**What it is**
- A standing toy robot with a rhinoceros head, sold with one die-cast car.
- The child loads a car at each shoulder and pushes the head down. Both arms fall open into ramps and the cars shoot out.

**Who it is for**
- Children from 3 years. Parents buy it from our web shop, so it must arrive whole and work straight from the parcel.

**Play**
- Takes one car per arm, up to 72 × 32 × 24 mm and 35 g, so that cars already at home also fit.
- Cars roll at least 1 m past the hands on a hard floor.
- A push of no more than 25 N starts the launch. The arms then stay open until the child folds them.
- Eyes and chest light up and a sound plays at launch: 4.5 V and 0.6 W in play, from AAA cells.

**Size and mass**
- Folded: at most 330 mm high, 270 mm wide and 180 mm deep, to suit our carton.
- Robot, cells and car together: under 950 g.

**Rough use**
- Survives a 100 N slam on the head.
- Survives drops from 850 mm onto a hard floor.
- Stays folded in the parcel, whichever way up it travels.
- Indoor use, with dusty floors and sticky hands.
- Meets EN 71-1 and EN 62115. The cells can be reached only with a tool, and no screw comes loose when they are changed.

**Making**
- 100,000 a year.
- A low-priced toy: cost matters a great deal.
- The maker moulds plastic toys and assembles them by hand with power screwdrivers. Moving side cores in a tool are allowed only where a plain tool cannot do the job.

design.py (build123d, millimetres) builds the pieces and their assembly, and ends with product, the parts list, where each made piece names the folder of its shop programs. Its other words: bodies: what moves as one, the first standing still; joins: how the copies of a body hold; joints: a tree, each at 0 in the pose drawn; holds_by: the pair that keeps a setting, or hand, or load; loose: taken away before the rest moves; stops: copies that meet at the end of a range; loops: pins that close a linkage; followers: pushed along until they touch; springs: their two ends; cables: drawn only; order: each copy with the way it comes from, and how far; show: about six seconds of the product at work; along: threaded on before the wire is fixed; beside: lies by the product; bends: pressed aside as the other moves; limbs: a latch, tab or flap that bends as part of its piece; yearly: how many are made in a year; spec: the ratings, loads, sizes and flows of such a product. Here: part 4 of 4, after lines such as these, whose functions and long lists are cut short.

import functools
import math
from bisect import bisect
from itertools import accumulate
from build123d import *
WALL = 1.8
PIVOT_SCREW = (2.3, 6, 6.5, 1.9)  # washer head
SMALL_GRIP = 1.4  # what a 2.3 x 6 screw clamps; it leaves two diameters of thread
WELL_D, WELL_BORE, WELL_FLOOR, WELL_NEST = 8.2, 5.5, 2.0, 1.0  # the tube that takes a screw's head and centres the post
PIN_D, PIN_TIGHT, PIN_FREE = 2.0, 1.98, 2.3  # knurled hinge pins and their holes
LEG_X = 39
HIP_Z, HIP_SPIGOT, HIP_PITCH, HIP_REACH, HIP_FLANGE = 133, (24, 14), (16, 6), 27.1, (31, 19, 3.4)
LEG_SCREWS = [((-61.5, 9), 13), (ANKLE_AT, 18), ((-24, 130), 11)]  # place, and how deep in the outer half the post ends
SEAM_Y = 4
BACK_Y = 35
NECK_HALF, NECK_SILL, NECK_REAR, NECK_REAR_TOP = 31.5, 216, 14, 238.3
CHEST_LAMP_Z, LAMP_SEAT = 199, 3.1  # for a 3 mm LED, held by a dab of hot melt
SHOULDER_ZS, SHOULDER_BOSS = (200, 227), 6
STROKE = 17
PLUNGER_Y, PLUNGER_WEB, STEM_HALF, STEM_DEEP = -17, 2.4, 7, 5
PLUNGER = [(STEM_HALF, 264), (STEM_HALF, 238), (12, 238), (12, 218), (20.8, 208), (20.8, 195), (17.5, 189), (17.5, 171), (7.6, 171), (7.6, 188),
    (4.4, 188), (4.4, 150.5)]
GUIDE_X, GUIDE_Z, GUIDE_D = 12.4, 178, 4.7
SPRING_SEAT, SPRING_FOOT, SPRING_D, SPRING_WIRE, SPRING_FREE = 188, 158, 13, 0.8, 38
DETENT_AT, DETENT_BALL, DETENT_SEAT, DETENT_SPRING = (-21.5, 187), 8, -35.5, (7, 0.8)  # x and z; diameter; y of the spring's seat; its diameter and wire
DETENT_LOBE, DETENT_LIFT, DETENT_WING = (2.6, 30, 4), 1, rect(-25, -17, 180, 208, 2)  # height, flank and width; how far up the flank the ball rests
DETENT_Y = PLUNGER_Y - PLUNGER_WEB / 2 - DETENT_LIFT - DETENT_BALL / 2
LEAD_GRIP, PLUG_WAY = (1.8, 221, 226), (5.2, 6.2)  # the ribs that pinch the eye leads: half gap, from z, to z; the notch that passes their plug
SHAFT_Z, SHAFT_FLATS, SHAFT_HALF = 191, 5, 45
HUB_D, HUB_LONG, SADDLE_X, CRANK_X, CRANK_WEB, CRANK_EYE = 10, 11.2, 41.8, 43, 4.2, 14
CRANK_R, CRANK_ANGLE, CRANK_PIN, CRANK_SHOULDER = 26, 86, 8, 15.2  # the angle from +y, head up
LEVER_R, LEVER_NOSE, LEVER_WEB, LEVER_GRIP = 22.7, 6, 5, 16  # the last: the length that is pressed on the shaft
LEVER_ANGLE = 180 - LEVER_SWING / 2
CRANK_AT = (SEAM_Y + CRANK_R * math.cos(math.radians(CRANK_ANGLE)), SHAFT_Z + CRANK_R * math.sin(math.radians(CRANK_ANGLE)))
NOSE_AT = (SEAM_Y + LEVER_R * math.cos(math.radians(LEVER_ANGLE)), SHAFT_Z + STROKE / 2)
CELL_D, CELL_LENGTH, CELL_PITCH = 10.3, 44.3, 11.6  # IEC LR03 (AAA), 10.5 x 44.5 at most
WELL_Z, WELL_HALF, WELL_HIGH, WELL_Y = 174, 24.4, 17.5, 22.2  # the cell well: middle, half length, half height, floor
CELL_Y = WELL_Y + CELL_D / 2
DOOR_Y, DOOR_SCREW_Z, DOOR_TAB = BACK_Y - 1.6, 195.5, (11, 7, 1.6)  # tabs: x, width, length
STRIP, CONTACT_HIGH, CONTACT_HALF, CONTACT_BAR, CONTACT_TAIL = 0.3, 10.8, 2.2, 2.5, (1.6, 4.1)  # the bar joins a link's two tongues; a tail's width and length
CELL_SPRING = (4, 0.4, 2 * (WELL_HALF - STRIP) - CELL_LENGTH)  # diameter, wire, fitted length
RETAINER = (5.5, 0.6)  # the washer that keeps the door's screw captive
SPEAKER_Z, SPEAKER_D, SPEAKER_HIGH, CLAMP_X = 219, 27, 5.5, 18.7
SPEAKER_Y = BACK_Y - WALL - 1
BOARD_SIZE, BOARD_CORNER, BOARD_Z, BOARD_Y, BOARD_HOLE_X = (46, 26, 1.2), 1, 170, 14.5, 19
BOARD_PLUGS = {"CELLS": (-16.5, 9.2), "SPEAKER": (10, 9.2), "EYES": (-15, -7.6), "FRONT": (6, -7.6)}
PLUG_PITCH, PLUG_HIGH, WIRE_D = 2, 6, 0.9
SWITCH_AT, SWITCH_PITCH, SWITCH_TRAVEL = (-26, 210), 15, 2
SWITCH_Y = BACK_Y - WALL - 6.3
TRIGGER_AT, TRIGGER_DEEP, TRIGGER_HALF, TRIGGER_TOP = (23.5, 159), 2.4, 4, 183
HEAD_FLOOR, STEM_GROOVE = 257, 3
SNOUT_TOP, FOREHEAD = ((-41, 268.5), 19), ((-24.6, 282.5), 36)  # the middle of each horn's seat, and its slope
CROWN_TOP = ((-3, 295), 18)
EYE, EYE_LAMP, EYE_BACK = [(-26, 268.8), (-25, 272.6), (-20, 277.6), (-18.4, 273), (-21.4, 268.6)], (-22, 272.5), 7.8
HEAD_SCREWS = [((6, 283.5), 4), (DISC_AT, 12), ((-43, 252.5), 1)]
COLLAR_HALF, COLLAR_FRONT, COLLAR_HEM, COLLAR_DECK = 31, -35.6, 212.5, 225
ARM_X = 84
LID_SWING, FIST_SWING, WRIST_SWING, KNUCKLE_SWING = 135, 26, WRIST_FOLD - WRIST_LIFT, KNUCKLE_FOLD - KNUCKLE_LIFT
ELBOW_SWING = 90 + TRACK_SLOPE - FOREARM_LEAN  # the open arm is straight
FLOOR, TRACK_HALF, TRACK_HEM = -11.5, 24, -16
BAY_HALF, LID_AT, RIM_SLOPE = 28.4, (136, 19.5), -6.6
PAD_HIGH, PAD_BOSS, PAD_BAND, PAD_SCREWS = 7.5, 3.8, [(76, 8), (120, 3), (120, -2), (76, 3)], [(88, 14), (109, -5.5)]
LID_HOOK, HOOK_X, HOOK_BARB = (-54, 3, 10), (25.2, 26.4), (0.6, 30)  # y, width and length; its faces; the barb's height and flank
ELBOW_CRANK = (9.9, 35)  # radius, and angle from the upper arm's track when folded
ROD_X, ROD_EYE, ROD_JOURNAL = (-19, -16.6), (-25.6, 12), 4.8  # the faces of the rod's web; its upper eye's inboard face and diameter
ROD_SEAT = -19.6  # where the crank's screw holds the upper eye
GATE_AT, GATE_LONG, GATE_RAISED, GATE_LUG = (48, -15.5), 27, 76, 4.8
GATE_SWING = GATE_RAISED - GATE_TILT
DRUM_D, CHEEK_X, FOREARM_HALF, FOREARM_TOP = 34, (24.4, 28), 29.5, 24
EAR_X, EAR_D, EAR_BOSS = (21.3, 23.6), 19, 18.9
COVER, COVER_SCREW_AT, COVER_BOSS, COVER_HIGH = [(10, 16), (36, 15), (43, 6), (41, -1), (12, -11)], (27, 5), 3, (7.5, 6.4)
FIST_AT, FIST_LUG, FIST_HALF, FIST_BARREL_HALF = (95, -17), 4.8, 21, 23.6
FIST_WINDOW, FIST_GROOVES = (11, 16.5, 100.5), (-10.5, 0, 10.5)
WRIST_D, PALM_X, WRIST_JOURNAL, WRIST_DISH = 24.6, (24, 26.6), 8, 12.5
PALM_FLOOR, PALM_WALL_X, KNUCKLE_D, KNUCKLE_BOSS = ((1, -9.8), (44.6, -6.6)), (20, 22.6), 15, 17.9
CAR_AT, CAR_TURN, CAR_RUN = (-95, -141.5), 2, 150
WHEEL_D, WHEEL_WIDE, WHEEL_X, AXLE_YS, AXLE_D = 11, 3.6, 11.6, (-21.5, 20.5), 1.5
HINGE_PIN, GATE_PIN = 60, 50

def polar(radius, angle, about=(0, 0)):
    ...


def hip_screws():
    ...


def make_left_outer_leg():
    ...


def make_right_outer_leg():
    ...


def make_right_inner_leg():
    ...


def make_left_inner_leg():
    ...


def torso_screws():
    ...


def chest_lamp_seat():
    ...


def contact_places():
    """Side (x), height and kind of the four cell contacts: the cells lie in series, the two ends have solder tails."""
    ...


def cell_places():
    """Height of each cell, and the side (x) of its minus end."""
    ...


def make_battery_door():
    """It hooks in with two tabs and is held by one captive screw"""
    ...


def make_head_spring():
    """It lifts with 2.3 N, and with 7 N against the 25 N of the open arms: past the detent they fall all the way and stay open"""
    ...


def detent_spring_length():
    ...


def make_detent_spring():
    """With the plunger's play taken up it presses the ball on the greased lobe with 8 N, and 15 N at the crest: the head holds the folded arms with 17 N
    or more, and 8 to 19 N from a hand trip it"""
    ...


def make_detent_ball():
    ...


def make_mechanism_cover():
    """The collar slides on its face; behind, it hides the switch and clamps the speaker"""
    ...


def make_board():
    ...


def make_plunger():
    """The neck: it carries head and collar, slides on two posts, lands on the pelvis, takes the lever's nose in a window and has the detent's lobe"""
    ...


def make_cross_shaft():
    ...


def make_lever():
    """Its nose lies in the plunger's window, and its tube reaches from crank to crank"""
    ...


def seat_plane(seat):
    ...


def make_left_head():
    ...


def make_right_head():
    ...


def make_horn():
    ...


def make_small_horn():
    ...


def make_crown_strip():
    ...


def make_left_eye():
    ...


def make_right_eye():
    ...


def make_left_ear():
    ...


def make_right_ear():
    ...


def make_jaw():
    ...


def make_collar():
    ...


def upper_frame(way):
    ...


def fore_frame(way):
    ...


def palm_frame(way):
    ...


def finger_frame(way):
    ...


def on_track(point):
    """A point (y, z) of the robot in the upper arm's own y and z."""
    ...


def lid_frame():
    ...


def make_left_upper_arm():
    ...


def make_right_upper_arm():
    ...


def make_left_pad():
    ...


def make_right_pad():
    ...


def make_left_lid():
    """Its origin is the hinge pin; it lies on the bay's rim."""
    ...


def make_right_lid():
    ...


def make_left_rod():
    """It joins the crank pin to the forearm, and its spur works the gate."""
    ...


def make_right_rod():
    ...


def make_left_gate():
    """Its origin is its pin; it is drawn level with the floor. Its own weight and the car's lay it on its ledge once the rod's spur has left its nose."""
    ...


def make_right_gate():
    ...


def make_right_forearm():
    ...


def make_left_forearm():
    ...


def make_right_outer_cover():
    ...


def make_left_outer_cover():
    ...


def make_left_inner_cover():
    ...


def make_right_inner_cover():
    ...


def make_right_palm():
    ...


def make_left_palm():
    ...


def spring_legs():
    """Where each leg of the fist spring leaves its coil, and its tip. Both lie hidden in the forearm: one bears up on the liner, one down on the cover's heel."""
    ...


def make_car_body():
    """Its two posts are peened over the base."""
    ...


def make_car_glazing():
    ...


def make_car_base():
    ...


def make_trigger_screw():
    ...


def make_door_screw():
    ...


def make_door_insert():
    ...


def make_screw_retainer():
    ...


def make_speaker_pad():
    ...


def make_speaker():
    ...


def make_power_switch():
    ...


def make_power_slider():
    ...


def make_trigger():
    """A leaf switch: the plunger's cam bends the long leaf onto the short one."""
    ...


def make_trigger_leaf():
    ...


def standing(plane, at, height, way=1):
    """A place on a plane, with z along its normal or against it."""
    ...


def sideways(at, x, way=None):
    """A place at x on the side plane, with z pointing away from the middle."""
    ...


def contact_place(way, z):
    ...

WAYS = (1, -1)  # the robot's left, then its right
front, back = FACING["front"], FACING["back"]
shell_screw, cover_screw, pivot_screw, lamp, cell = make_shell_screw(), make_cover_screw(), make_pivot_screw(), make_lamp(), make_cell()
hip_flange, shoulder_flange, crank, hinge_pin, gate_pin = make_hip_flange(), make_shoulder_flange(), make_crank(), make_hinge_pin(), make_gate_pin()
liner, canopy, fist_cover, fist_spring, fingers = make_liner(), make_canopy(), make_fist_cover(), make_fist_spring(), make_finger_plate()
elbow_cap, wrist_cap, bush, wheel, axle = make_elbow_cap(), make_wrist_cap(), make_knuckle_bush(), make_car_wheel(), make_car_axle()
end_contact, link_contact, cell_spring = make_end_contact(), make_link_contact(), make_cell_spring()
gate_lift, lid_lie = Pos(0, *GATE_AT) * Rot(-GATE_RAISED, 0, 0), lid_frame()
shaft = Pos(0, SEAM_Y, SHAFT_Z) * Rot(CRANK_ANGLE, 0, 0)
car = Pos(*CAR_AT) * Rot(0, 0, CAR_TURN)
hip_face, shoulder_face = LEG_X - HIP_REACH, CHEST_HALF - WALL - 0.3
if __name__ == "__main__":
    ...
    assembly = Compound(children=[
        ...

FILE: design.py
        Location() * make_battery_door(),  # Battery door-1
        Pos(LEG_X, 0, 0) * make_left_outer_leg(),  # Left outer leg-1
        Pos(LEG_X, 0, 0) * make_left_inner_leg(),  # Left inner leg-1
        Pos(-LEG_X, 0, 0) * make_right_outer_leg(),  # Right outer leg-1
        Pos(-LEG_X, 0, 0) * make_right_inner_leg(),  # Right inner leg-1
        *[sideways((SEAM_Y, HIP_Z), way * hip_face, -way) * hip_flange for way in WAYS],  # Hip flange
        *[sideways(at, way * (LEG_X + tip - WELL_FLOOR), -way) * shell_screw for way in WAYS for at, tip in LEG_SCREWS],  # Leg screw
        *[sideways(at, way * (hip_face - WELL_FLOOR), -way) * shell_screw for way in WAYS for at in hip_screws()],  # Hip screw
        *[standing(front, at, tip - WELL_FLOOR, -1) * shell_screw for at, tip in torso_screws()],  # Torso screw
        Pos(0, PLUNGER_Y, 0) * make_plunger(),  # Plunger-1
        Pos(0, PLUNGER_Y, SPRING_FOOT) * make_head_spring(),  # Head spring-1
        standing(front, DETENT_AT, SEAM_Y - DETENT_SEAT, -1) * make_detent_spring(),  # Detent spring-1
        standing(front, DETENT_AT, SEAM_Y - DETENT_Y) * make_detent_ball(),  # Detent ball-1
        *[Pos(x, PLUNGER_Y + PLUNGER_WEB / 2 + 0.25, GUIDE_Z) * Rot(-90, 0, 0) * pivot_screw for x in (-GUIDE_X, GUIDE_X)],  # Guide screw
        Location() * make_collar(),  # Collar-1
        Location() * make_jaw(),  # Jaw-1
        Location() * make_left_head(),  # Left head-1
        Location() * make_right_head(),  # Right head-1
        Location() * make_left_ear(),  # Left ear-1
        Location() * make_right_ear(),  # Right ear-1
        Location() * make_left_eye(),  # Left eye-1
        Location() * make_right_eye(),  # Right eye-1
        Location(seat_plane(SNOUT_TOP)) * make_horn(),  # Horn-1
        Location(seat_plane(FOREHEAD)) * make_small_horn(),  # Small horn-1
        Location(seat_plane(CROWN_TOP)) * make_crown_strip(),  # Crown strip-1
        *[sideways(at, tip - WELL_FLOOR, -1) * shell_screw for at, tip in HEAD_SCREWS],  # Head screw
        *[sideways(EYE_LAMP, way * (EYE_BACK - 1)) * lamp for way in WAYS],  # Eye lamp
        standing(front, (0, CHEST_LAMP_Z), chest_lamp_seat() - 1) * lamp,  # Chest lamp-1
        shaft * sideways((0, 0), 0, 1) * make_cross_shaft(),  # Cross shaft-1
        shaft * Rot(LEVER_ANGLE - CRANK_ANGLE, 0, 0) * sideways((0, 0), -LEVER_WEB / 2, 1) * make_lever(),  # Lever-1
        *[shaft * sideways((0, 0), way * CRANK_X) * crank for way in WAYS],  # Crank
        *[sideways(CRANK_AT, way * (ARM_X + ROD_SEAT + 0.2)) * pivot_screw for way in WAYS],  # Crank screw
        *[Location(Plane((way * shoulder_face, SEAM_Y, sum(SHOULDER_ZS) / 2), x_dir=(0, 0, way), z_dir=(-way, 0, 0))) * shoulder_flange for way in WAYS],  # Shoulder flange
        *[sideways((SEAM_Y, z), way * (shoulder_face - 2 * WELL_FLOOR), -way) * shell_screw for way in WAYS for z in SHOULDER_ZS],  # Shoulder screw
        upper_frame(1) * make_left_upper_arm(),  # Left upper arm-1
        upper_frame(-1) * make_right_upper_arm(),  # Right upper arm-1
        upper_frame(1) * make_left_pad(),  # Left pad-1
        upper_frame(-1) * make_right_pad(),  # Right pad-1
        *[upper_frame(way) * sideways(at, way * (BAY_HALF + PAD_BOSS + SMALL_GRIP)) * cover_screw for way in WAYS for at in PAD_SCREWS],  # Pad screw
        upper_frame(1) * lid_lie * make_left_lid(),  # Left lid-1
        upper_frame(-1) * lid_lie * make_right_lid(),  # Right lid-1
        *[upper_frame(way) * sideways(LID_AT, -HINGE_PIN / 2, 1) * hinge_pin for way in WAYS],  # Lid pin
        upper_frame(1) * make_left_rod(),  # Left rod-1
        upper_frame(-1) * make_right_rod(),  # Right rod-1
        *[upper_frame(way) * sideways(polar(*ELBOW_CRANK), -way * 26.5) * pivot_screw for way in WAYS],  # Rod screw
        upper_frame(1) * gate_lift * make_left_gate(),  # Left gate-1
        upper_frame(-1) * gate_lift * make_right_gate(),  # Right gate-1
        *[upper_frame(way) * sideways(GATE_AT, -GATE_PIN / 2, 1) * gate_pin for way in WAYS],  # Gate pin
        *[upper_frame(way) * sideways((0, 0), side * (CHEEK_X[1] + 0.3)) * elbow_cap for way in WAYS for side in WAYS],  # Elbow cap
        *[upper_frame(way) * sideways((0, 0), side * (TRACK_HALF + 2.2)) * shell_screw for way in WAYS for side in WAYS],  # Elbow screw
        fore_frame(1) * make_left_forearm(),  # Left forearm-1
        fore_frame(-1) * make_right_forearm(),  # Right forearm-1
        fore_frame(1) * make_left_outer_cover(),  # Left outer cover-1
        fore_frame(1) * make_left_inner_cover(),  # Left inner cover-1
        fore_frame(-1) * make_right_outer_cover(),  # Right outer cover-1
        fore_frame(-1) * make_right_inner_cover(),  # Right inner cover-1
        *[fore_frame(way) * sideways(COVER_SCREW_AT, -side * (FOREARM_HALF + COVER_BOSS + SMALL_GRIP)) * cover_screw for way in WAYS for side in WAYS],  # Cover screw
        *[fore_frame(way) * liner for way in WAYS],  # Liner
        *[fore_frame(way) * canopy for way in WAYS],  # Canopy
        *[fore_frame(way) * fist_cover for way in WAYS],  # Fist cover
        *[fore_frame(way) * sideways(FIST_AT, -GATE_PIN / 2, 1) * gate_pin for way in WAYS],  # Fist pin
        *[fore_frame(way) * Pos(FIST_WINDOW[0] + 1, *FIST_AT) * fist_spring for way in WAYS],  # Fist spring
        palm_frame(1) * make_left_palm(),  # Left palm-1
        palm_frame(-1) * make_right_palm(),  # Right palm-1
        *[palm_frame(way) * sideways((0, 0), -side * (PALM_X[1] + 0.2)) * wrist_cap for way in WAYS for side in WAYS],  # Wrist cap
        *[palm_frame(way) * sideways((0, 0), -side * (EAR_X[1] + SMALL_GRIP)) * cover_screw for way in WAYS for side in WAYS],  # Wrist screw
        *[finger_frame(way) * fingers for way in WAYS],  # Finger plate
        *[finger_frame(way) * sideways((0, 0), -side * PALM_WALL_X[1]) * bush for way in WAYS for side in WAYS],  # Knuckle bush
        *[finger_frame(way) * sideways((0, 0), -side * (PALM_WALL_X[1] + SMALL_GRIP)) * cover_screw for way in WAYS for side in WAYS],  # Knuckle screw
        *[contact_place(way, z) * end_contact for way, z, kind in contact_places() if kind == "end"],  # End contact
        *[contact_place(way, z) * link_contact for way, z, kind in contact_places() if kind == "link"],  # Link contact
        *[sideways((CELL_Y, z), way * (WELL_HALF - STRIP), -way) * cell_spring for z, way in cell_places()],  # Cell spring
        *[sideways((CELL_Y, z), way * (WELL_HALF - STRIP - CELL_SPRING[2]), -way) * cell for z, way in cell_places()],  # Cell
        standing(back, (0, DOOR_SCREW_Z), DOOR_Y - SEAM_Y - RETAINER[1]) * make_door_insert(),  # Door insert-1
        standing(back, (0, DOOR_SCREW_Z), DOOR_Y - SEAM_Y) * make_screw_retainer(),  # Screw retainer-1
        standing(back, (0, DOOR_SCREW_Z), BACK_Y - SEAM_Y) * make_door_screw(),  # Door screw-1
        standing(back, (0, SPEAKER_Z), SPEAKER_Y - SEAM_Y, -1) * make_speaker(),  # Speaker-1
        standing(back, (0, SPEAKER_Z), SPEAKER_Y - SPEAKER_HIGH - SEAM_Y, -1) * make_speaker_pad(),  # Speaker pad-1
        standing(back, (0, SPEAKER_Z), NECK_REAR - SEAM_Y) * make_mechanism_cover(),  # Mechanism cover-1
        *[standing(back, (x, SPEAKER_Z), SPEAKER_Y - SPEAKER_HIGH - SMALL_GRIP - SEAM_Y, -1) * cover_screw for x in (-CLAMP_X, CLAMP_X)],  # Clamp screw
        standing(front, (0, BOARD_Z), SEAM_Y - BOARD_Y) * make_board(),  # Board-1
        *[standing(front, (x, BOARD_Z), SEAM_Y - BOARD_Y + BOARD_SIZE[2]) * cover_screw for x in (-BOARD_HOLE_X, BOARD_HOLE_X)],  # Board screw
        standing(front, SWITCH_AT, SEAM_Y - SWITCH_Y, -1) * make_power_switch(),  # Power switch-1
        standing(front, (SWITCH_AT[0], SWITCH_AT[1] + SWITCH_TRAVEL / 2), SEAM_Y - SWITCH_Y, -1) * make_power_slider(),  # Power slider-1

        *[standing(front, (SWITCH_AT[0], SWITCH_AT[1] + way * SWITCH_PITCH / 2), SEAM_Y - SWITCH_Y + 0.4) * cover_screw for way in WAYS],  # Switch screw
        Pos(TRIGGER_AT[0], PLUNGER_Y, TRIGGER_AT[1]) * make_trigger(),  # Trigger switch-1
        Pos(TRIGGER_AT[0], PLUNGER_Y, TRIGGER_AT[1]) * make_trigger_leaf(),  # Trigger leaf-1
        Pos(TRIGGER_AT[0], PLUNGER_Y + TRIGGER_DEEP / 2, TRIGGER_AT[1]) * Rot(-90, 0, 0) * make_trigger_screw(),  # Trigger screw-1
        car * make_car_body(),  # Car body-1
        car * make_car_glazing(),  # Car glazing-1
        car * make_car_base(),  # Car base-1
        *[car * sideways((y, WHEEL_D / 2), 0, 1) * axle for y in AXLE_YS],  # Car axle
        *[car * sideways((y, WHEEL_D / 2), way * WHEEL_X) * wheel for y in AXLE_YS for way in WAYS],  # Car wheel
    ])


# The product: pieces, bodies, joints and the order of assembly
RED, GREY, BLACK, BLUE = "#dc2833 plastic", "#8f9aa6 plastic", "#1c1c20 plastic", "#1f5cff plastic"
HANDS = {1: "Left", -1: "Right"}
X, Y, Z = Vector(1, 0, 0), Vector(0, 1, 0), Vector(0, 0, 1)


def made(material, finish, *names, **words):
    return {name: {"folder": name.lower().replace(" ", "_"), "material": material, "finish": finish, **words} for name in names}


def bought(what, *names, **words):
    return {name: {"bought": what, **words} for name in names}


def handed(*names):
    return [f"{hand} {name}" for name in names for hand in HANDS.values()]


def copies(name, count, way=1):
    """The copies of a piece on one side of the robot; the left side's come first."""
    return [f"{name}-{k + 1 + count * (way < 0)}" for k in range(count)]


def put(names, way=None, travel=40):
    names = [names] if isinstance(names, str) else names
    return {"put": names} if way is None else {"put": names, "path": way} if isinstance(way, list) else {"put": names, "from": way, "travel": travel}


def spot(frame, y=0.0, z=0.0, x=0.0):
    return (frame * Pos(x, y, z)).position


def heading(frame, y, z):
    return spot(frame, y, z) - spot(frame)


def hook_box(side):
    """The room round one of a lid's hooks, below its root."""
    (y, wide, long), (x0, x1) = LID_HOOK, sorted((side * (HOOK_X[0] - 0.5), side * BAY_HALF))
    return [[x0, y - wide, -long - 1], [x1, y + wide, -0.1]]


def limbs(way):
    """Bodies, joins, joints, loops, stops, followers, springs and assembly groups of one side."""
    hand, one = HANDS[way], lambda name: copies(name, 1, way)[0]
    own = lambda name: f"{hand} {name}-1"
    rod, forearm, palm, fingers, fist, gate, lid = (f"{hand.lower()} {name}" for name in ("rod", "forearm", "palm", "fingers", "fist cover", "gate", "lid"))
    elbow, wrist, knuckle, fist_hinge, gate_hinge, lid_hinge = (f"{hand.lower()} {name}"
        for name in ("elbow", "wrist", "knuckle", "fist", "gate flap", "bay lid"))
    upper, fore, out = upper_frame(way), fore_frame(way), X * way
    along, back, up = heading(fore, 1, 0), heading(fore, 0, 1), heading(upper, 0, 1)
    rod_x = way * (ROD_X[0] - 1)
    both_ways = lambda name, travel=20: [put(copy, X * side, travel) for copy, side in zip(copies(name, 2, way), (1, -1))]
    (_, heel), (_, toe) = spring_legs()
    hooks, hook_y, rim = {f"{lid} outer hook": way, f"{lid} inner hook": -way}, LID_HOOK[0], upper * lid_frame()
    swung = lambda at, angle: {"turn": {"at": at, "axis": X, "angle": angle}}
    return {
        "bodies": {
            rod: [own("rod"), one("Rod screw")], gate: [own("gate")], lid: [own("lid")], fist: [one("Fist cover")], fingers: [one("Finger plate")],
            forearm: [own("forearm"), own("outer cover"), own("inner cover"), one("Liner"), one("Canopy"), one("Fist pin"), one("Fist spring"),
                *copies("Cover screw", 2, way), *copies("Wrist cap", 2, way), *copies("Wrist screw", 2, way)],
            palm: [own("palm"), *copies("Knuckle bush", 2, way), *copies("Knuckle screw", 2, way)],
        },
        "joins": [
            [one("Liner"), own("forearm"), "glue"], [one("Canopy"), own("forearm"), "glue"], [one("Canopy"), own("forearm"), "snap"],
            [one("Fist pin"), own("forearm"), "press"],
            [one("Lid pin"), own("upper arm"), "press"], [one("Gate pin"), own("upper arm"), "press"],
            [one("Crank"), "Cross shaft-1", "press"], [own("ear"), own("head"), "glue"], [own("eye"), own("head"), "glue"],
            [one("Eye lamp"), own("eye"), "glue"],
        ],
        "joints": [
            {"name": f"{rod} eye", "type": "hinge", "on": "crank shaft", "moves": rod, "at": spot(upper, *on_track(CRANK_AT), rod_x), "axis": X},
            # the rod swings the elbow through ELBOW_SWING: from the studs on the upper arm until the drum's rim meets its floor
            {"name": elbow, "type": "hinge", "on": "frame", "moves": forearm, "at": spot(upper), "axis": X},
            {"name": gate_hinge, "type": "hinge", "on": "frame", "moves": gate, "at": spot(upper, *GATE_AT), "axis": X, "range": [0, GATE_SWING]},
            {"name": lid_hinge, "type": "hinge", "on": "frame", "moves": lid, "at": spot(upper, *LID_AT), "axis": -X, "range": [0, LID_SWING],
                "holds_by": [own("lid"), own("upper arm")]},
            # the arm's swing and their own weight open wrist and knuckle; a hand only folds them again
            {"name": wrist, "type": "hinge", "on": forearm, "moves": palm, "at": spot(palm_frame(way)), "axis": X, "range": [0, WRIST_SWING],
                "holds_by": "hand"},
            {"name": knuckle, "type": "hinge", "on": palm, "moves": fingers, "at": spot(finger_frame(way)), "axis": X,
                "range": [0, KNUCKLE_SWING], "holds_by": "hand"},
            {"name": fist_hinge, "type": "hinge", "on": forearm, "moves": fist, "at": spot(fore, *FIST_AT), "axis": X, "range": [0, FIST_SWING]},
        ],
        "loops": [
            {"between": [rod, forearm], "at": spot(upper, *polar(*ELBOW_CRANK), -way * CHEEK_X[0] - way), "axis": X},
        ],
        "limbs": [{"name": name, "of": own("lid"), "box": hook_box(side), "at": spot(rim, hook_y, 0, side * HOOK_X[1]), "axis": heading(rim, side, 0),
            "range": [0, 5]} for name, side in hooks.items()],
        "stops": [
            *({"joint": "head press", "at": at, "between": [own("forearm"), own("upper arm")]} for at in (0, STROKE)),
            {"joint": gate_hinge, "at": GATE_SWING, "between": [own("gate"), own("upper arm")]},
            {"joint": fist_hinge, "at": FIST_SWING, "between": [one("Fist cover"), own("forearm")]},
            {"joint": lid_hinge, "at": 0, "between": [own("lid"), own("upper arm")]},
            {"joint": lid_hinge, "at": LID_SWING, "between": [own("lid"), own("upper arm")]},
            {"joint": wrist, "at": 0, "between": [own("palm"), own("forearm")]}, {"joint": wrist, "at": WRIST_SWING, "between": [own("palm"), own("forearm")]},
            {"joint": knuckle, "at": 0, "between": [one("Finger plate"), own("palm")]},
            {"joint": knuckle, "at": KNUCKLE_SWING, "between": [one("Finger plate"), own("palm")]},
        ],
        "followers": [
            {"joint": fist_hinge, "between": [one("Fist cover"), own("palm")], "toward": -1},
            {"joint": gate_hinge, "between": [own("gate"), own("rod")], "toward": 1},
            *({"joint": name, "between": [own("lid"), own("upper arm")], "toward": -1} for name in hooks),
        ],
        "springs": [{"copy": one("Fist spring"), "from": [forearm, spot(fore, FIST_AT[0] + heel[0], FIST_AT[1] + heel[1], FIST_WINDOW[1] - 1)],
            "to": [fist, spot(fore, FIST_AT[0] + toe[0], FIST_AT[1] + toe[1], FIST_WINDOW[0] + 1)]}],
        "order": [
            {"group": f"{hand} leg", "steps": [put(own("outer leg")), put(own("inner leg"), -out), put(copies("Leg screw", len(LEG_SCREWS), way), -out, 60),
                put(one("Hip flange"), -out), put(copies("Hip screw", len(hip_screws()), way), -out)]},
            {"group": f"{hand} face", "steps": [put(own("head")), put(own("eye"), -out), put(one("Eye lamp"), -out), put(own("ear"), out),
                *(put(name, -out) for name in ("Horn-1", "Small horn-1", "Crown strip-1") if way > 0)]},
            {"group": f"{hand} fist", "steps": [put(one("Fist cover")), put(one("Fist spring"), back, 10)]},
            {"group": f"{hand} lower arm", "steps": [
                put(own("forearm")), put(one("Liner"), back, 50), put(one("Canopy"), back, 50), put(own("rod"), [out * 12, heading(upper, 40, 0)]),
                put(one("Rod screw"), -out), put(own("palm"), along), *both_ways("Wrist cap"), *both_ways("Wrist screw"),
                put(f"@{hand} fist", along, 70) | swung(spot(fore, *FIST_AT), 3), put(one("Fist pin"), out, 70),
                put(one("Finger plate"), back), *both_ways("Knuckle bush"), *both_ways("Knuckle screw"),
                put(own("outer cover"), out), put(own("inner cover"), -out), *both_ways("Cover screw")]},
            {"group": f"{hand} arm", "steps": [
                put(own("upper arm")), put(f"@{hand} lower arm", up, 70), put(own("gate"), [heading(upper, -6, 0), up * -30]), put(one("Gate pin"), out, 60),
                *both_ways("Elbow cap"), *both_ways("Elbow screw"),
                put(one("Shoulder flange"), -out), put(copies("Shoulder screw", 2, way), -out),
                put(own("lid"), heading(rim, 0, 1)) | swung(spot(rim), -90), put(one("Lid pin"), out, 70)]},
        ],
        "onto the crank": [put(f"@{hand} arm", out), put(one("Crank screw"), out, 70), put(own("pad"), out), put(copies("Pad screw", 2, way), out)],
    }


def wire(colour, points, carried=0):
    """A 30 AWG lead through points; the first of them may ride on the head."""
    spots = [Vector(p) for p in points]
    ways = [((after - here).normalized() + (here - before).normalized()).normalized()
        for before, here, after in zip([2 * spots[0] - spots[1], *spots], spots, [*spots[1:], 2 * spots[-1] - spots[-2]])]
    return {"d": WIRE_D, "finish": f"{colour} plastic",
        "through": [["head" if k < carried else "frame", p, way] for k, (p, way) in enumerate(zip(spots, ways))]}


def plugged(label, pin, over=False):
    """A lead's last points, into a socket of the board; over: it comes from behind, over the board's top edge."""
    x, y, z = BOARD_PLUGS[label][0] + pin * PLUG_PITCH, BOARD_Y - BOARD_SIZE[2] - PLUG_HIGH, BOARD_Z + BOARD_PLUGS[label][1]
    return [*([(x, y + 4, z + 8.5), (x, y - 2, z + 6.6), (x, y - 5.3, z + 3.3)] if over else []), (x, y - 2, z), (x, y + PLUG_HIGH - 1, z)]


def eye_lead(way, pin):
    """From a lamp down the channel in the plunger's back and between its ribs, then to the board in a loop that is long enough to lay the back aside."""
    k = 2 * (way > 0) + pin
    x, channel, y, (lamp_y, lamp_z) = (k - 1.5) * WIRE_D, PLUNGER_Y + PLUNGER_WEB / 2 + 0.8, k - 7, EYE_LAMP
    head = [(way * (EYE_BACK - 4.5), lamp_y + 2.5 * pin - 1.25, lamp_z), (x, lamp_y + 4, lamp_z - 2.5), (x, channel, PLUNGER[0][1]), (x, channel, HEAD_FLOOR - 2),
        (x, channel, LEAD_GRIP[2]), (x, channel, LEAD_GRIP[1]), (x - 3, channel + 4, COLLAR_HEM + 2)]
    loop = [(-9, y, SHAFT_Z + 5), (-6, y, 181), (10, y, 178), (15, y, 173), (10, y, 168), (k - 6, y + 1, 165)]
    return wire(("blue", "black")[pin], [*head, *loop, *plugged("EYES", (2, 0, 3, 1)[k])], len(head))


def leads():
    tail_x, tail_y, tail_z = WELL_HALF - 2, WELL_Y - WALL - 0.4, CELL_PITCH
    (switch_x, switch_z), switch_y, lamp_y = SWITCH_AT, SWITCH_Y - 7.5, SEAM_Y - chest_lamp_seat() + 4.2
    runs = [
        wire("red", [(-tail_x, tail_y, WELL_Z + tail_z), (-tail_x - 1, 17.5, 194), (switch_x, 17.2, switch_z - 4), (switch_x, switch_y, switch_z)]),
        wire("red", [(switch_x, switch_y, switch_z + 3), (switch_x + 3.5, 17.2, switch_z + 0.5), (-17, 17.2, 194), *plugged("CELLS", 0, True)]),
        wire("black", [(tail_x, tail_y, WELL_Z - tail_z), (17, 18, 160), (4, 18.3, 170), (-11, 18, 185), *plugged("CELLS", 1, True)]),
    ]
    for pin in (0, 1):
        side = 2 * pin - 1
        runs += [
            wire("yellow", [(4 * side, SPEAKER_Y - 2.5, SPEAKER_Z - 9), (2 + 4 * side, 24, 206), (12 + 2 * side, 17.2, 194), *plugged("SPEAKER", 2 * pin, True)]),
            wire("white", [(19.7 + 0.9 * pin, PLUNGER_Y + 1, TRIGGER_AT[1] - 4.7 - 1.3 * pin), (20 + side, -8, 155), (23, pin - 1.5, 163), (25, pin - 1.5, 178),
                (20, pin - 1.5, 183), (13, pin - 1.5, 177), (7 + side, pin - 1.5, 168), *plugged("FRONT", pin)]),
            wire(("blue", "black")[pin], [(1.25 * side, lamp_y, CHEST_LAMP_Z), (1.25 * side, lamp_y, 194), (10, -37 + side, 188), (27 + side, -25, 186),
                (31 + side, -9, 184), (28, -5 + side, 174), (25, -5 + side, 160), (19, -4 + side, 155), (13 + side, -1, 159), *plugged("FRONT", 3 + pin)]),
            eye_lead(1, pin), eye_lead(-1, pin),
        ]
    return runs


left, right = limbs(1), limbs(-1)
SPRUNG_CONTACTS = list(zip(copies("Cell spring", 3), ("End contact-1", "Link contact-1", "Link contact-2")))
detent_at = [DETENT_AT[0], DETENT_Y, DETENT_AT[1]]
car_frame = Pos(*CAR_AT) * Rot(0, 0, CAR_TURN)
car_across = spot(car_frame, x=1) - spot(car_frame)
open_hands = lambda share: {f"{hand} {joint}": share * swing for hand in ("left", "right")
    for joint, swing in (("wrist", WRIST_SWING), ("knuckle", KNUCKLE_SWING))}
lids = lambda angle: {"left bay lid": angle, "right bay lid": angle}
rolled = lambda way: {"car": way, **{f"{end} wheels": math.degrees(2 * way / WHEEL_D) for end in ("front", "rear")}}

product = {
    "name": "Rhino robot toy with folding car ramps and a toy car",
    "yearly": 100000,
    "pieces": {
        **made("ABS", RED, "Torso front", "Torso back", "Battery door", "Collar", "Elbow cap", "Knuckle bush", "Hip flange", "Shoulder flange",
            "Mechanism cover", *handed("outer leg", "inner leg", "head", "ear", "pad", "forearm", "outer cover", "inner cover")),
        **made("ABS", GREY, "Liner", "Fist cover", "Finger plate", "Wrist cap", *handed("upper arm", "gate", "palm")),
        **made("ABS", BLACK, "Jaw", "Crown strip", "Car base", "Car glazing", "Car wheel"),
        **made("TPE", GREY, "Horn", "Small horn"),
        **made("PC", "clear", "Canopy", *handed("lid")),
        **made("PC", "clear blue", "Chest lens", *handed("eye")),
        **made("acetal (POM)", "#70777f plastic", "Plunger", "Lever", "Crank", *handed("rod")),
        **made("zinc", "#ff8a0c paint", "Car body", set=True),
        **made("steel C45", "zinc steel", "Cross shaft"),
        **made("cold-heading steel C10C", "nickel", "Car axle"),
        **made("spring steel", "steel", "Head spring", "Detent spring"),
        **made("spring steel", "nickel", "Cell spring"),
        **made("spring steel", "steel", "Fist spring", flexible=True),
        **made("phosphor bronze", "nickel", "End contact", "Link contact", set=True),
        **made("FR4", "green", "Board"),
        **bought("TAPPING 2.6x8", "Leg screw", "Hip screw", "Torso screw", "Head screw", "Shoulder screw", "Elbow screw"),
        **bought("TAPPING 2.3x6", "Pad screw", "Cover screw", "Wrist screw", "Knuckle screw", "Clamp screw", "Board screw", "Switch screw", "Lens screw"),
        **bought("TAPPING 2.3x8", "Trigger screw"),
        **bought("washer-head tapping screw 2.3 x 6", "Guide screw", "Crank screw", "Rod screw", material="steel", finish="nickel",
            threads=[{"male": True, "d": PIVOT_SCREW[0], "pitch": -1, "from": [0, 0, 0], "to": [0, 0, -PIVOT_SCREW[1]]}]),
        **bought(f"knurled hinge pin {PIN_D:g} x {HINGE_PIN}", "Lid pin", material="steel", finish="nickel"),
        **bought(f"knurled hinge pin {PIN_D:g} x {GATE_PIN}", "Gate pin", "Fist pin", material="steel", finish="nickel"),
        **bought(f"steel ball {DETENT_BALL} mm", "Detent ball", material="steel", finish="steel", grams=2.1),
        **bought("ISO7045 M3x6", "Door screw"), **bought("INSERT M3x4", "Door insert"), **bought("CELL AAA", "Cell", grams=11.5),
        **bought("LED 3", "Eye lamp", "Chest lamp", finish=BLUE),
        **bought("retaining washer for M3", "Screw retainer", material="PA6", finish="white plastic"),
        **bought("self-adhesive EVA foam pad 11 x 1.5", "Speaker pad", material="foam", finish=BLACK),
        **bought("speaker 27 mm 8 ohm 0.5 W", "Speaker", material="steel", finish=BLACK, grams=5),
        **bought("slide switch SS12F15 0.5 A", "Power switch", material="steel", finish="nickel", grams=1),
        **bought("slide switch SS12F15 0.5 A", "Power slider", material="PA6", finish=BLACK, grams=0.1),
        **bought("leaf switch, normally open, 0.5 A", "Trigger switch", material="PA6", finish=BLACK, grams=0.4),
        **bought("leaf switch, normally open, 0.5 A", "Trigger leaf", material="phosphor bronze", finish="brass", grams=0.1, flexible=True),
    },
    "bodies": {
        "frame": ["Torso front-1"],
        "head": ["Plunger-1", "Collar-1", "Jaw-1", "Horn-1", "Small horn-1", "Crown strip-1", *(f"{name}-1" for name in handed("head", "ear", "eye")),
            *copies("Eye lamp", 2), *copies("Head screw", len(HEAD_SCREWS))],
        "crank shaft": ["Cross shaft-1", "Lever-1", *copies("Crank", 2), *copies("Crank screw", 2)],
        **left["bodies"], **right["bodies"],
        "slider": ["Power slider-1"], "ball": ["Detent ball-1"],
        "car": ["Car body-1", "Car glazing-1", "Car base-1"],
        **{f"{end} axle": [f"Car axle-{k + 1}", f"Car wheel-{2 * k + 1}", f"Car wheel-{2 * k + 2}"] for k, end in enumerate(("front", "rear"))},
    },
    "joins": [
        *left["joins"], *right["joins"], ["Lever-1", "Cross shaft-1", "press"],
        ["Chest lamp-1", "Chest lens-1", "glue"], ["Speaker pad-1", "Speaker-1", "glue"],
        ["Door insert-1", "Torso back-1", "press"],  # it is knurled, and melted in with a hot tip
        *([spring, plate, "solder"] for spring, plate in SPRUNG_CONTACTS),
        ["Car body-1", "Car base-1", "stake"],
        ["Car glazing-1", "Car base-1", "rests"],  # it is shut in between base and roof
        *([name, f"Car axle-{k // 2 + 1}", "press"] for k, name in enumerate(copies("Car wheel", 4))),
    ],
    "joints": [
        # the detent holds the head up and the arms folded; 4 mm down it lets go, and the arms fall open and stay so; folding either forearm raises the head again
        {"name": "head press", "type": "slide", "on": "frame", "moves": "head", "at": [0, PLUNGER_Y, GUIDE_Z], "axis": -Z, "range": [0, STROKE],
            "holds_by": ["Detent ball-1", "Plunger-1"]},
        {"name": "detent", "type": "slide", "on": "frame", "moves": "ball", "at": detent_at, "axis": -Y, "range": [-DETENT_LIFT, DETENT_LOBE[0] - DETENT_LIFT]},
        {"name": "crank", "type": "hinge", "on": "frame", "moves": "crank shaft", "at": [0, SEAM_Y, SHAFT_Z], "axis": X},
        *left["joints"], *right["joints"],
        {"name": "power", "type": "slide", "on": "frame", "moves": "slider", "at": [SWITCH_AT[0], SWITCH_Y, SWITCH_AT[1]], "axis": -Z,
            "range": [0, SWITCH_TRAVEL], "holds_by": ["Power slider-1", "Power switch-1"]},
        # the car only stands by the robot, and rolls away
        {"name": "car", "type": "slide", "on": "frame", "moves": "car", "at": spot(car_frame), "axis": heading(car_frame, -1, 0), "range": [0, CAR_RUN],
            "loose": True},
        *({"name": f"{end} wheels", "type": "hinge", "on": "car", "moves": f"{end} axle", "at": spot(car_frame, y, WHEEL_D / 2), "axis": car_across}
            for end, y in zip(("front", "rear"), AXLE_YS)),
    ],
    "loops": [{"between": ["head", "crank shaft"], "type": "slot", "at": [0, *NOSE_AT], "axis": X, "along": Y}, *left["loops"], *right["loops"]],
    "stops": [
        {"joint": "head press", "at": STROKE, "between": ["Plunger-1", "Torso front-1"]}, *left["stops"], *right["stops"],
        *({"joint": "power", "at": at, "between": ["Power slider-1", "Power switch-1"]} for at in (0, SWITCH_TRAVEL)),
    ],
    "limbs": left["limbs"] + right["limbs"],
    "followers": [{"joint": "detent", "between": ["Detent ball-1", "Plunger-1"], "toward": -1}, *left["followers"], *right["followers"]],
    "springs": [
        {"copy": "Head spring-1", "from": ["frame", [0, PLUNGER_Y, SPRING_FOOT]], "to": ["head", [0, PLUNGER_Y, SPRING_SEAT]]}, *left["springs"],
        *right["springs"],
        {"copy": "Detent spring-1", "from": ["frame", [DETENT_AT[0], DETENT_SEAT, DETENT_AT[1]]],
            "to": ["ball", [DETENT_AT[0], DETENT_SEAT + detent_spring_length(), DETENT_AT[1]]]},
        *({"copy": name, "from": ["frame", [way * (WELL_HALF - STRIP), CELL_Y, z]], "to": ["frame", [way * (WELL_HALF - STRIP - CELL_SPRING[2]), CELL_Y, z]]}
            for name, (z, way) in zip(copies("Cell spring", 3), cell_places())),
    ],
    "bends": [["Trigger leaf-1", "Plunger-1"]],
    # One rail: 4.5 V from three AAA cells in series, 0.13 A mean while it sounds and 0.36 A peak, through the slide switch to socket CELLS,
    # a 0.5 A resettable fuse and a reverse diode. There is no motor and so no stop button.
    # Speaker, 8 ohm: socket SPEAKER, on the transistor bridge that the voice chip drives.
    # Eye and chest lamps, 11 mA each: sockets EYES and FRONT, switched by a transistor while it sounds.
    # Leaf switch beside the plunger: socket FRONT
    "cables": leads(),
    "beside": ["Car body-1", "Car glazing-1", "Car base-1", *copies("Car axle", 2), *copies("Car wheel", 4)],
    "order": [
        *left["order"], *right["order"],
        {"group": "Head", "steps": [put("Plunger-1"), put("Collar-1", Z, 60), put("Jaw-1", Z), put("@Left face", X), put("@Right face", -X),
            put(copies("Head screw", len(HEAD_SCREWS)), -X, 50), put("Head spring-1", -Z, 45)]},
        {"group": "Crank shaft", "steps": [put("Lever-1"), put("Cross shaft-1", X, 95), put("Crank-1", X), put("Crank-2", -X)]},
        {"group": "Shoulders", "steps": [put("@Crank shaft"), *left["onto the crank"], *right["onto the crank"]]},
        *({"group": f"Sprung contact {k + 1}", "steps": [put(plate), put(spring, X * -way, 10)]}
            for k, ((spring, plate), (_, way)) in enumerate(zip(SPRUNG_CONTACTS, cell_places()))),
        {"group": "Back", "steps": [
            put("Torso back-1"), put("Door insert-1", Y), *(put(f"@Sprung contact {k + 1}", Y) for k in range(len(SPRUNG_CONTACTS))), put("End contact-2", Y),
            put("Speaker-1", -Y), put("Speaker pad-1", -Y),
            put(["Power switch-1", "Power slider-1"], -Y), put(copies("Switch screw", 2), -Y), put("Mechanism cover-1", -Y), put(copies("Clamp screw", 2), -Y),
            put("Board-1", -Y), put(copies("Board screw", 2), -Y)]},
        {"group": "Chassis", "steps": [put("Car base-1"), put(copies("Car axle", 2), car_across), put(["Car wheel-1", "Car wheel-3"], car_across),
            put(["Car wheel-2", "Car wheel-4"], -car_across)]},
        {"group": "Car", "steps": [put("Car body-1"), put("Car glazing-1", -Z), put("@Chassis", -Z)]},
        put("Torso front-1"), put("Chest lens-1", Y, 70), put(copies("Lens screw", 2), Y, 70), put("Chest lamp-1", Y, 70),
        put(["Trigger switch-1", "Trigger leaf-1"], Y), put("Trigger screw-1", Y),
        put("Detent spring-1", Y, 50), put("Detent ball-1", Y), put("@Head", Y, 70), put(copies("Guide screw", 2), Y),
        put("@Shoulders", [Y * 24, Z * -200]), put("@Left leg", Y, 120), put("@Right leg", Y, 120), put("@Back", Y, 60),
        put(copies("Torso screw", len(torso_screws())), Y, 70),
        put(copies("Cell", 3), Y), put("Screw retainer-1", Y), put("Battery door-1", [Z * DOOR_TAB[2], Y * 20]), put("Door screw-1", Y), put("@Car", Z),
    ],
    "show": [
        {"move": lids(LID_SWING) | rolled(CAR_RUN), "seconds": 0.8}, {"move": lids(0), "seconds": 0.8}, {"light": True, "seconds": 0.3},
        {"move": {"head press": STROKE, **open_hands(1)}, "seconds": 1.6}, {"light": True, "seconds": 1},
        {"move": {"head press": 0, **open_hands(0)}, "seconds": 1.6}, {"move": rolled(0), "seconds": 0.6},
    ],
    "spec": {
        "grams": 755, "size": [240, None, 300], "volts": 4.5, "watts": 0.6, "use": "toy", "drop_mm": 850,
        "loads": [{"joint": "head press", "newtons": 100}],  # a slam, which the arms' inertia passes through the whole linkage
        "work": [{"drive": "head press", "by": "hand", "out": f"{hand} elbow", "travel": ELBOW_SWING} for hand in ("left", "right")],
    },
}
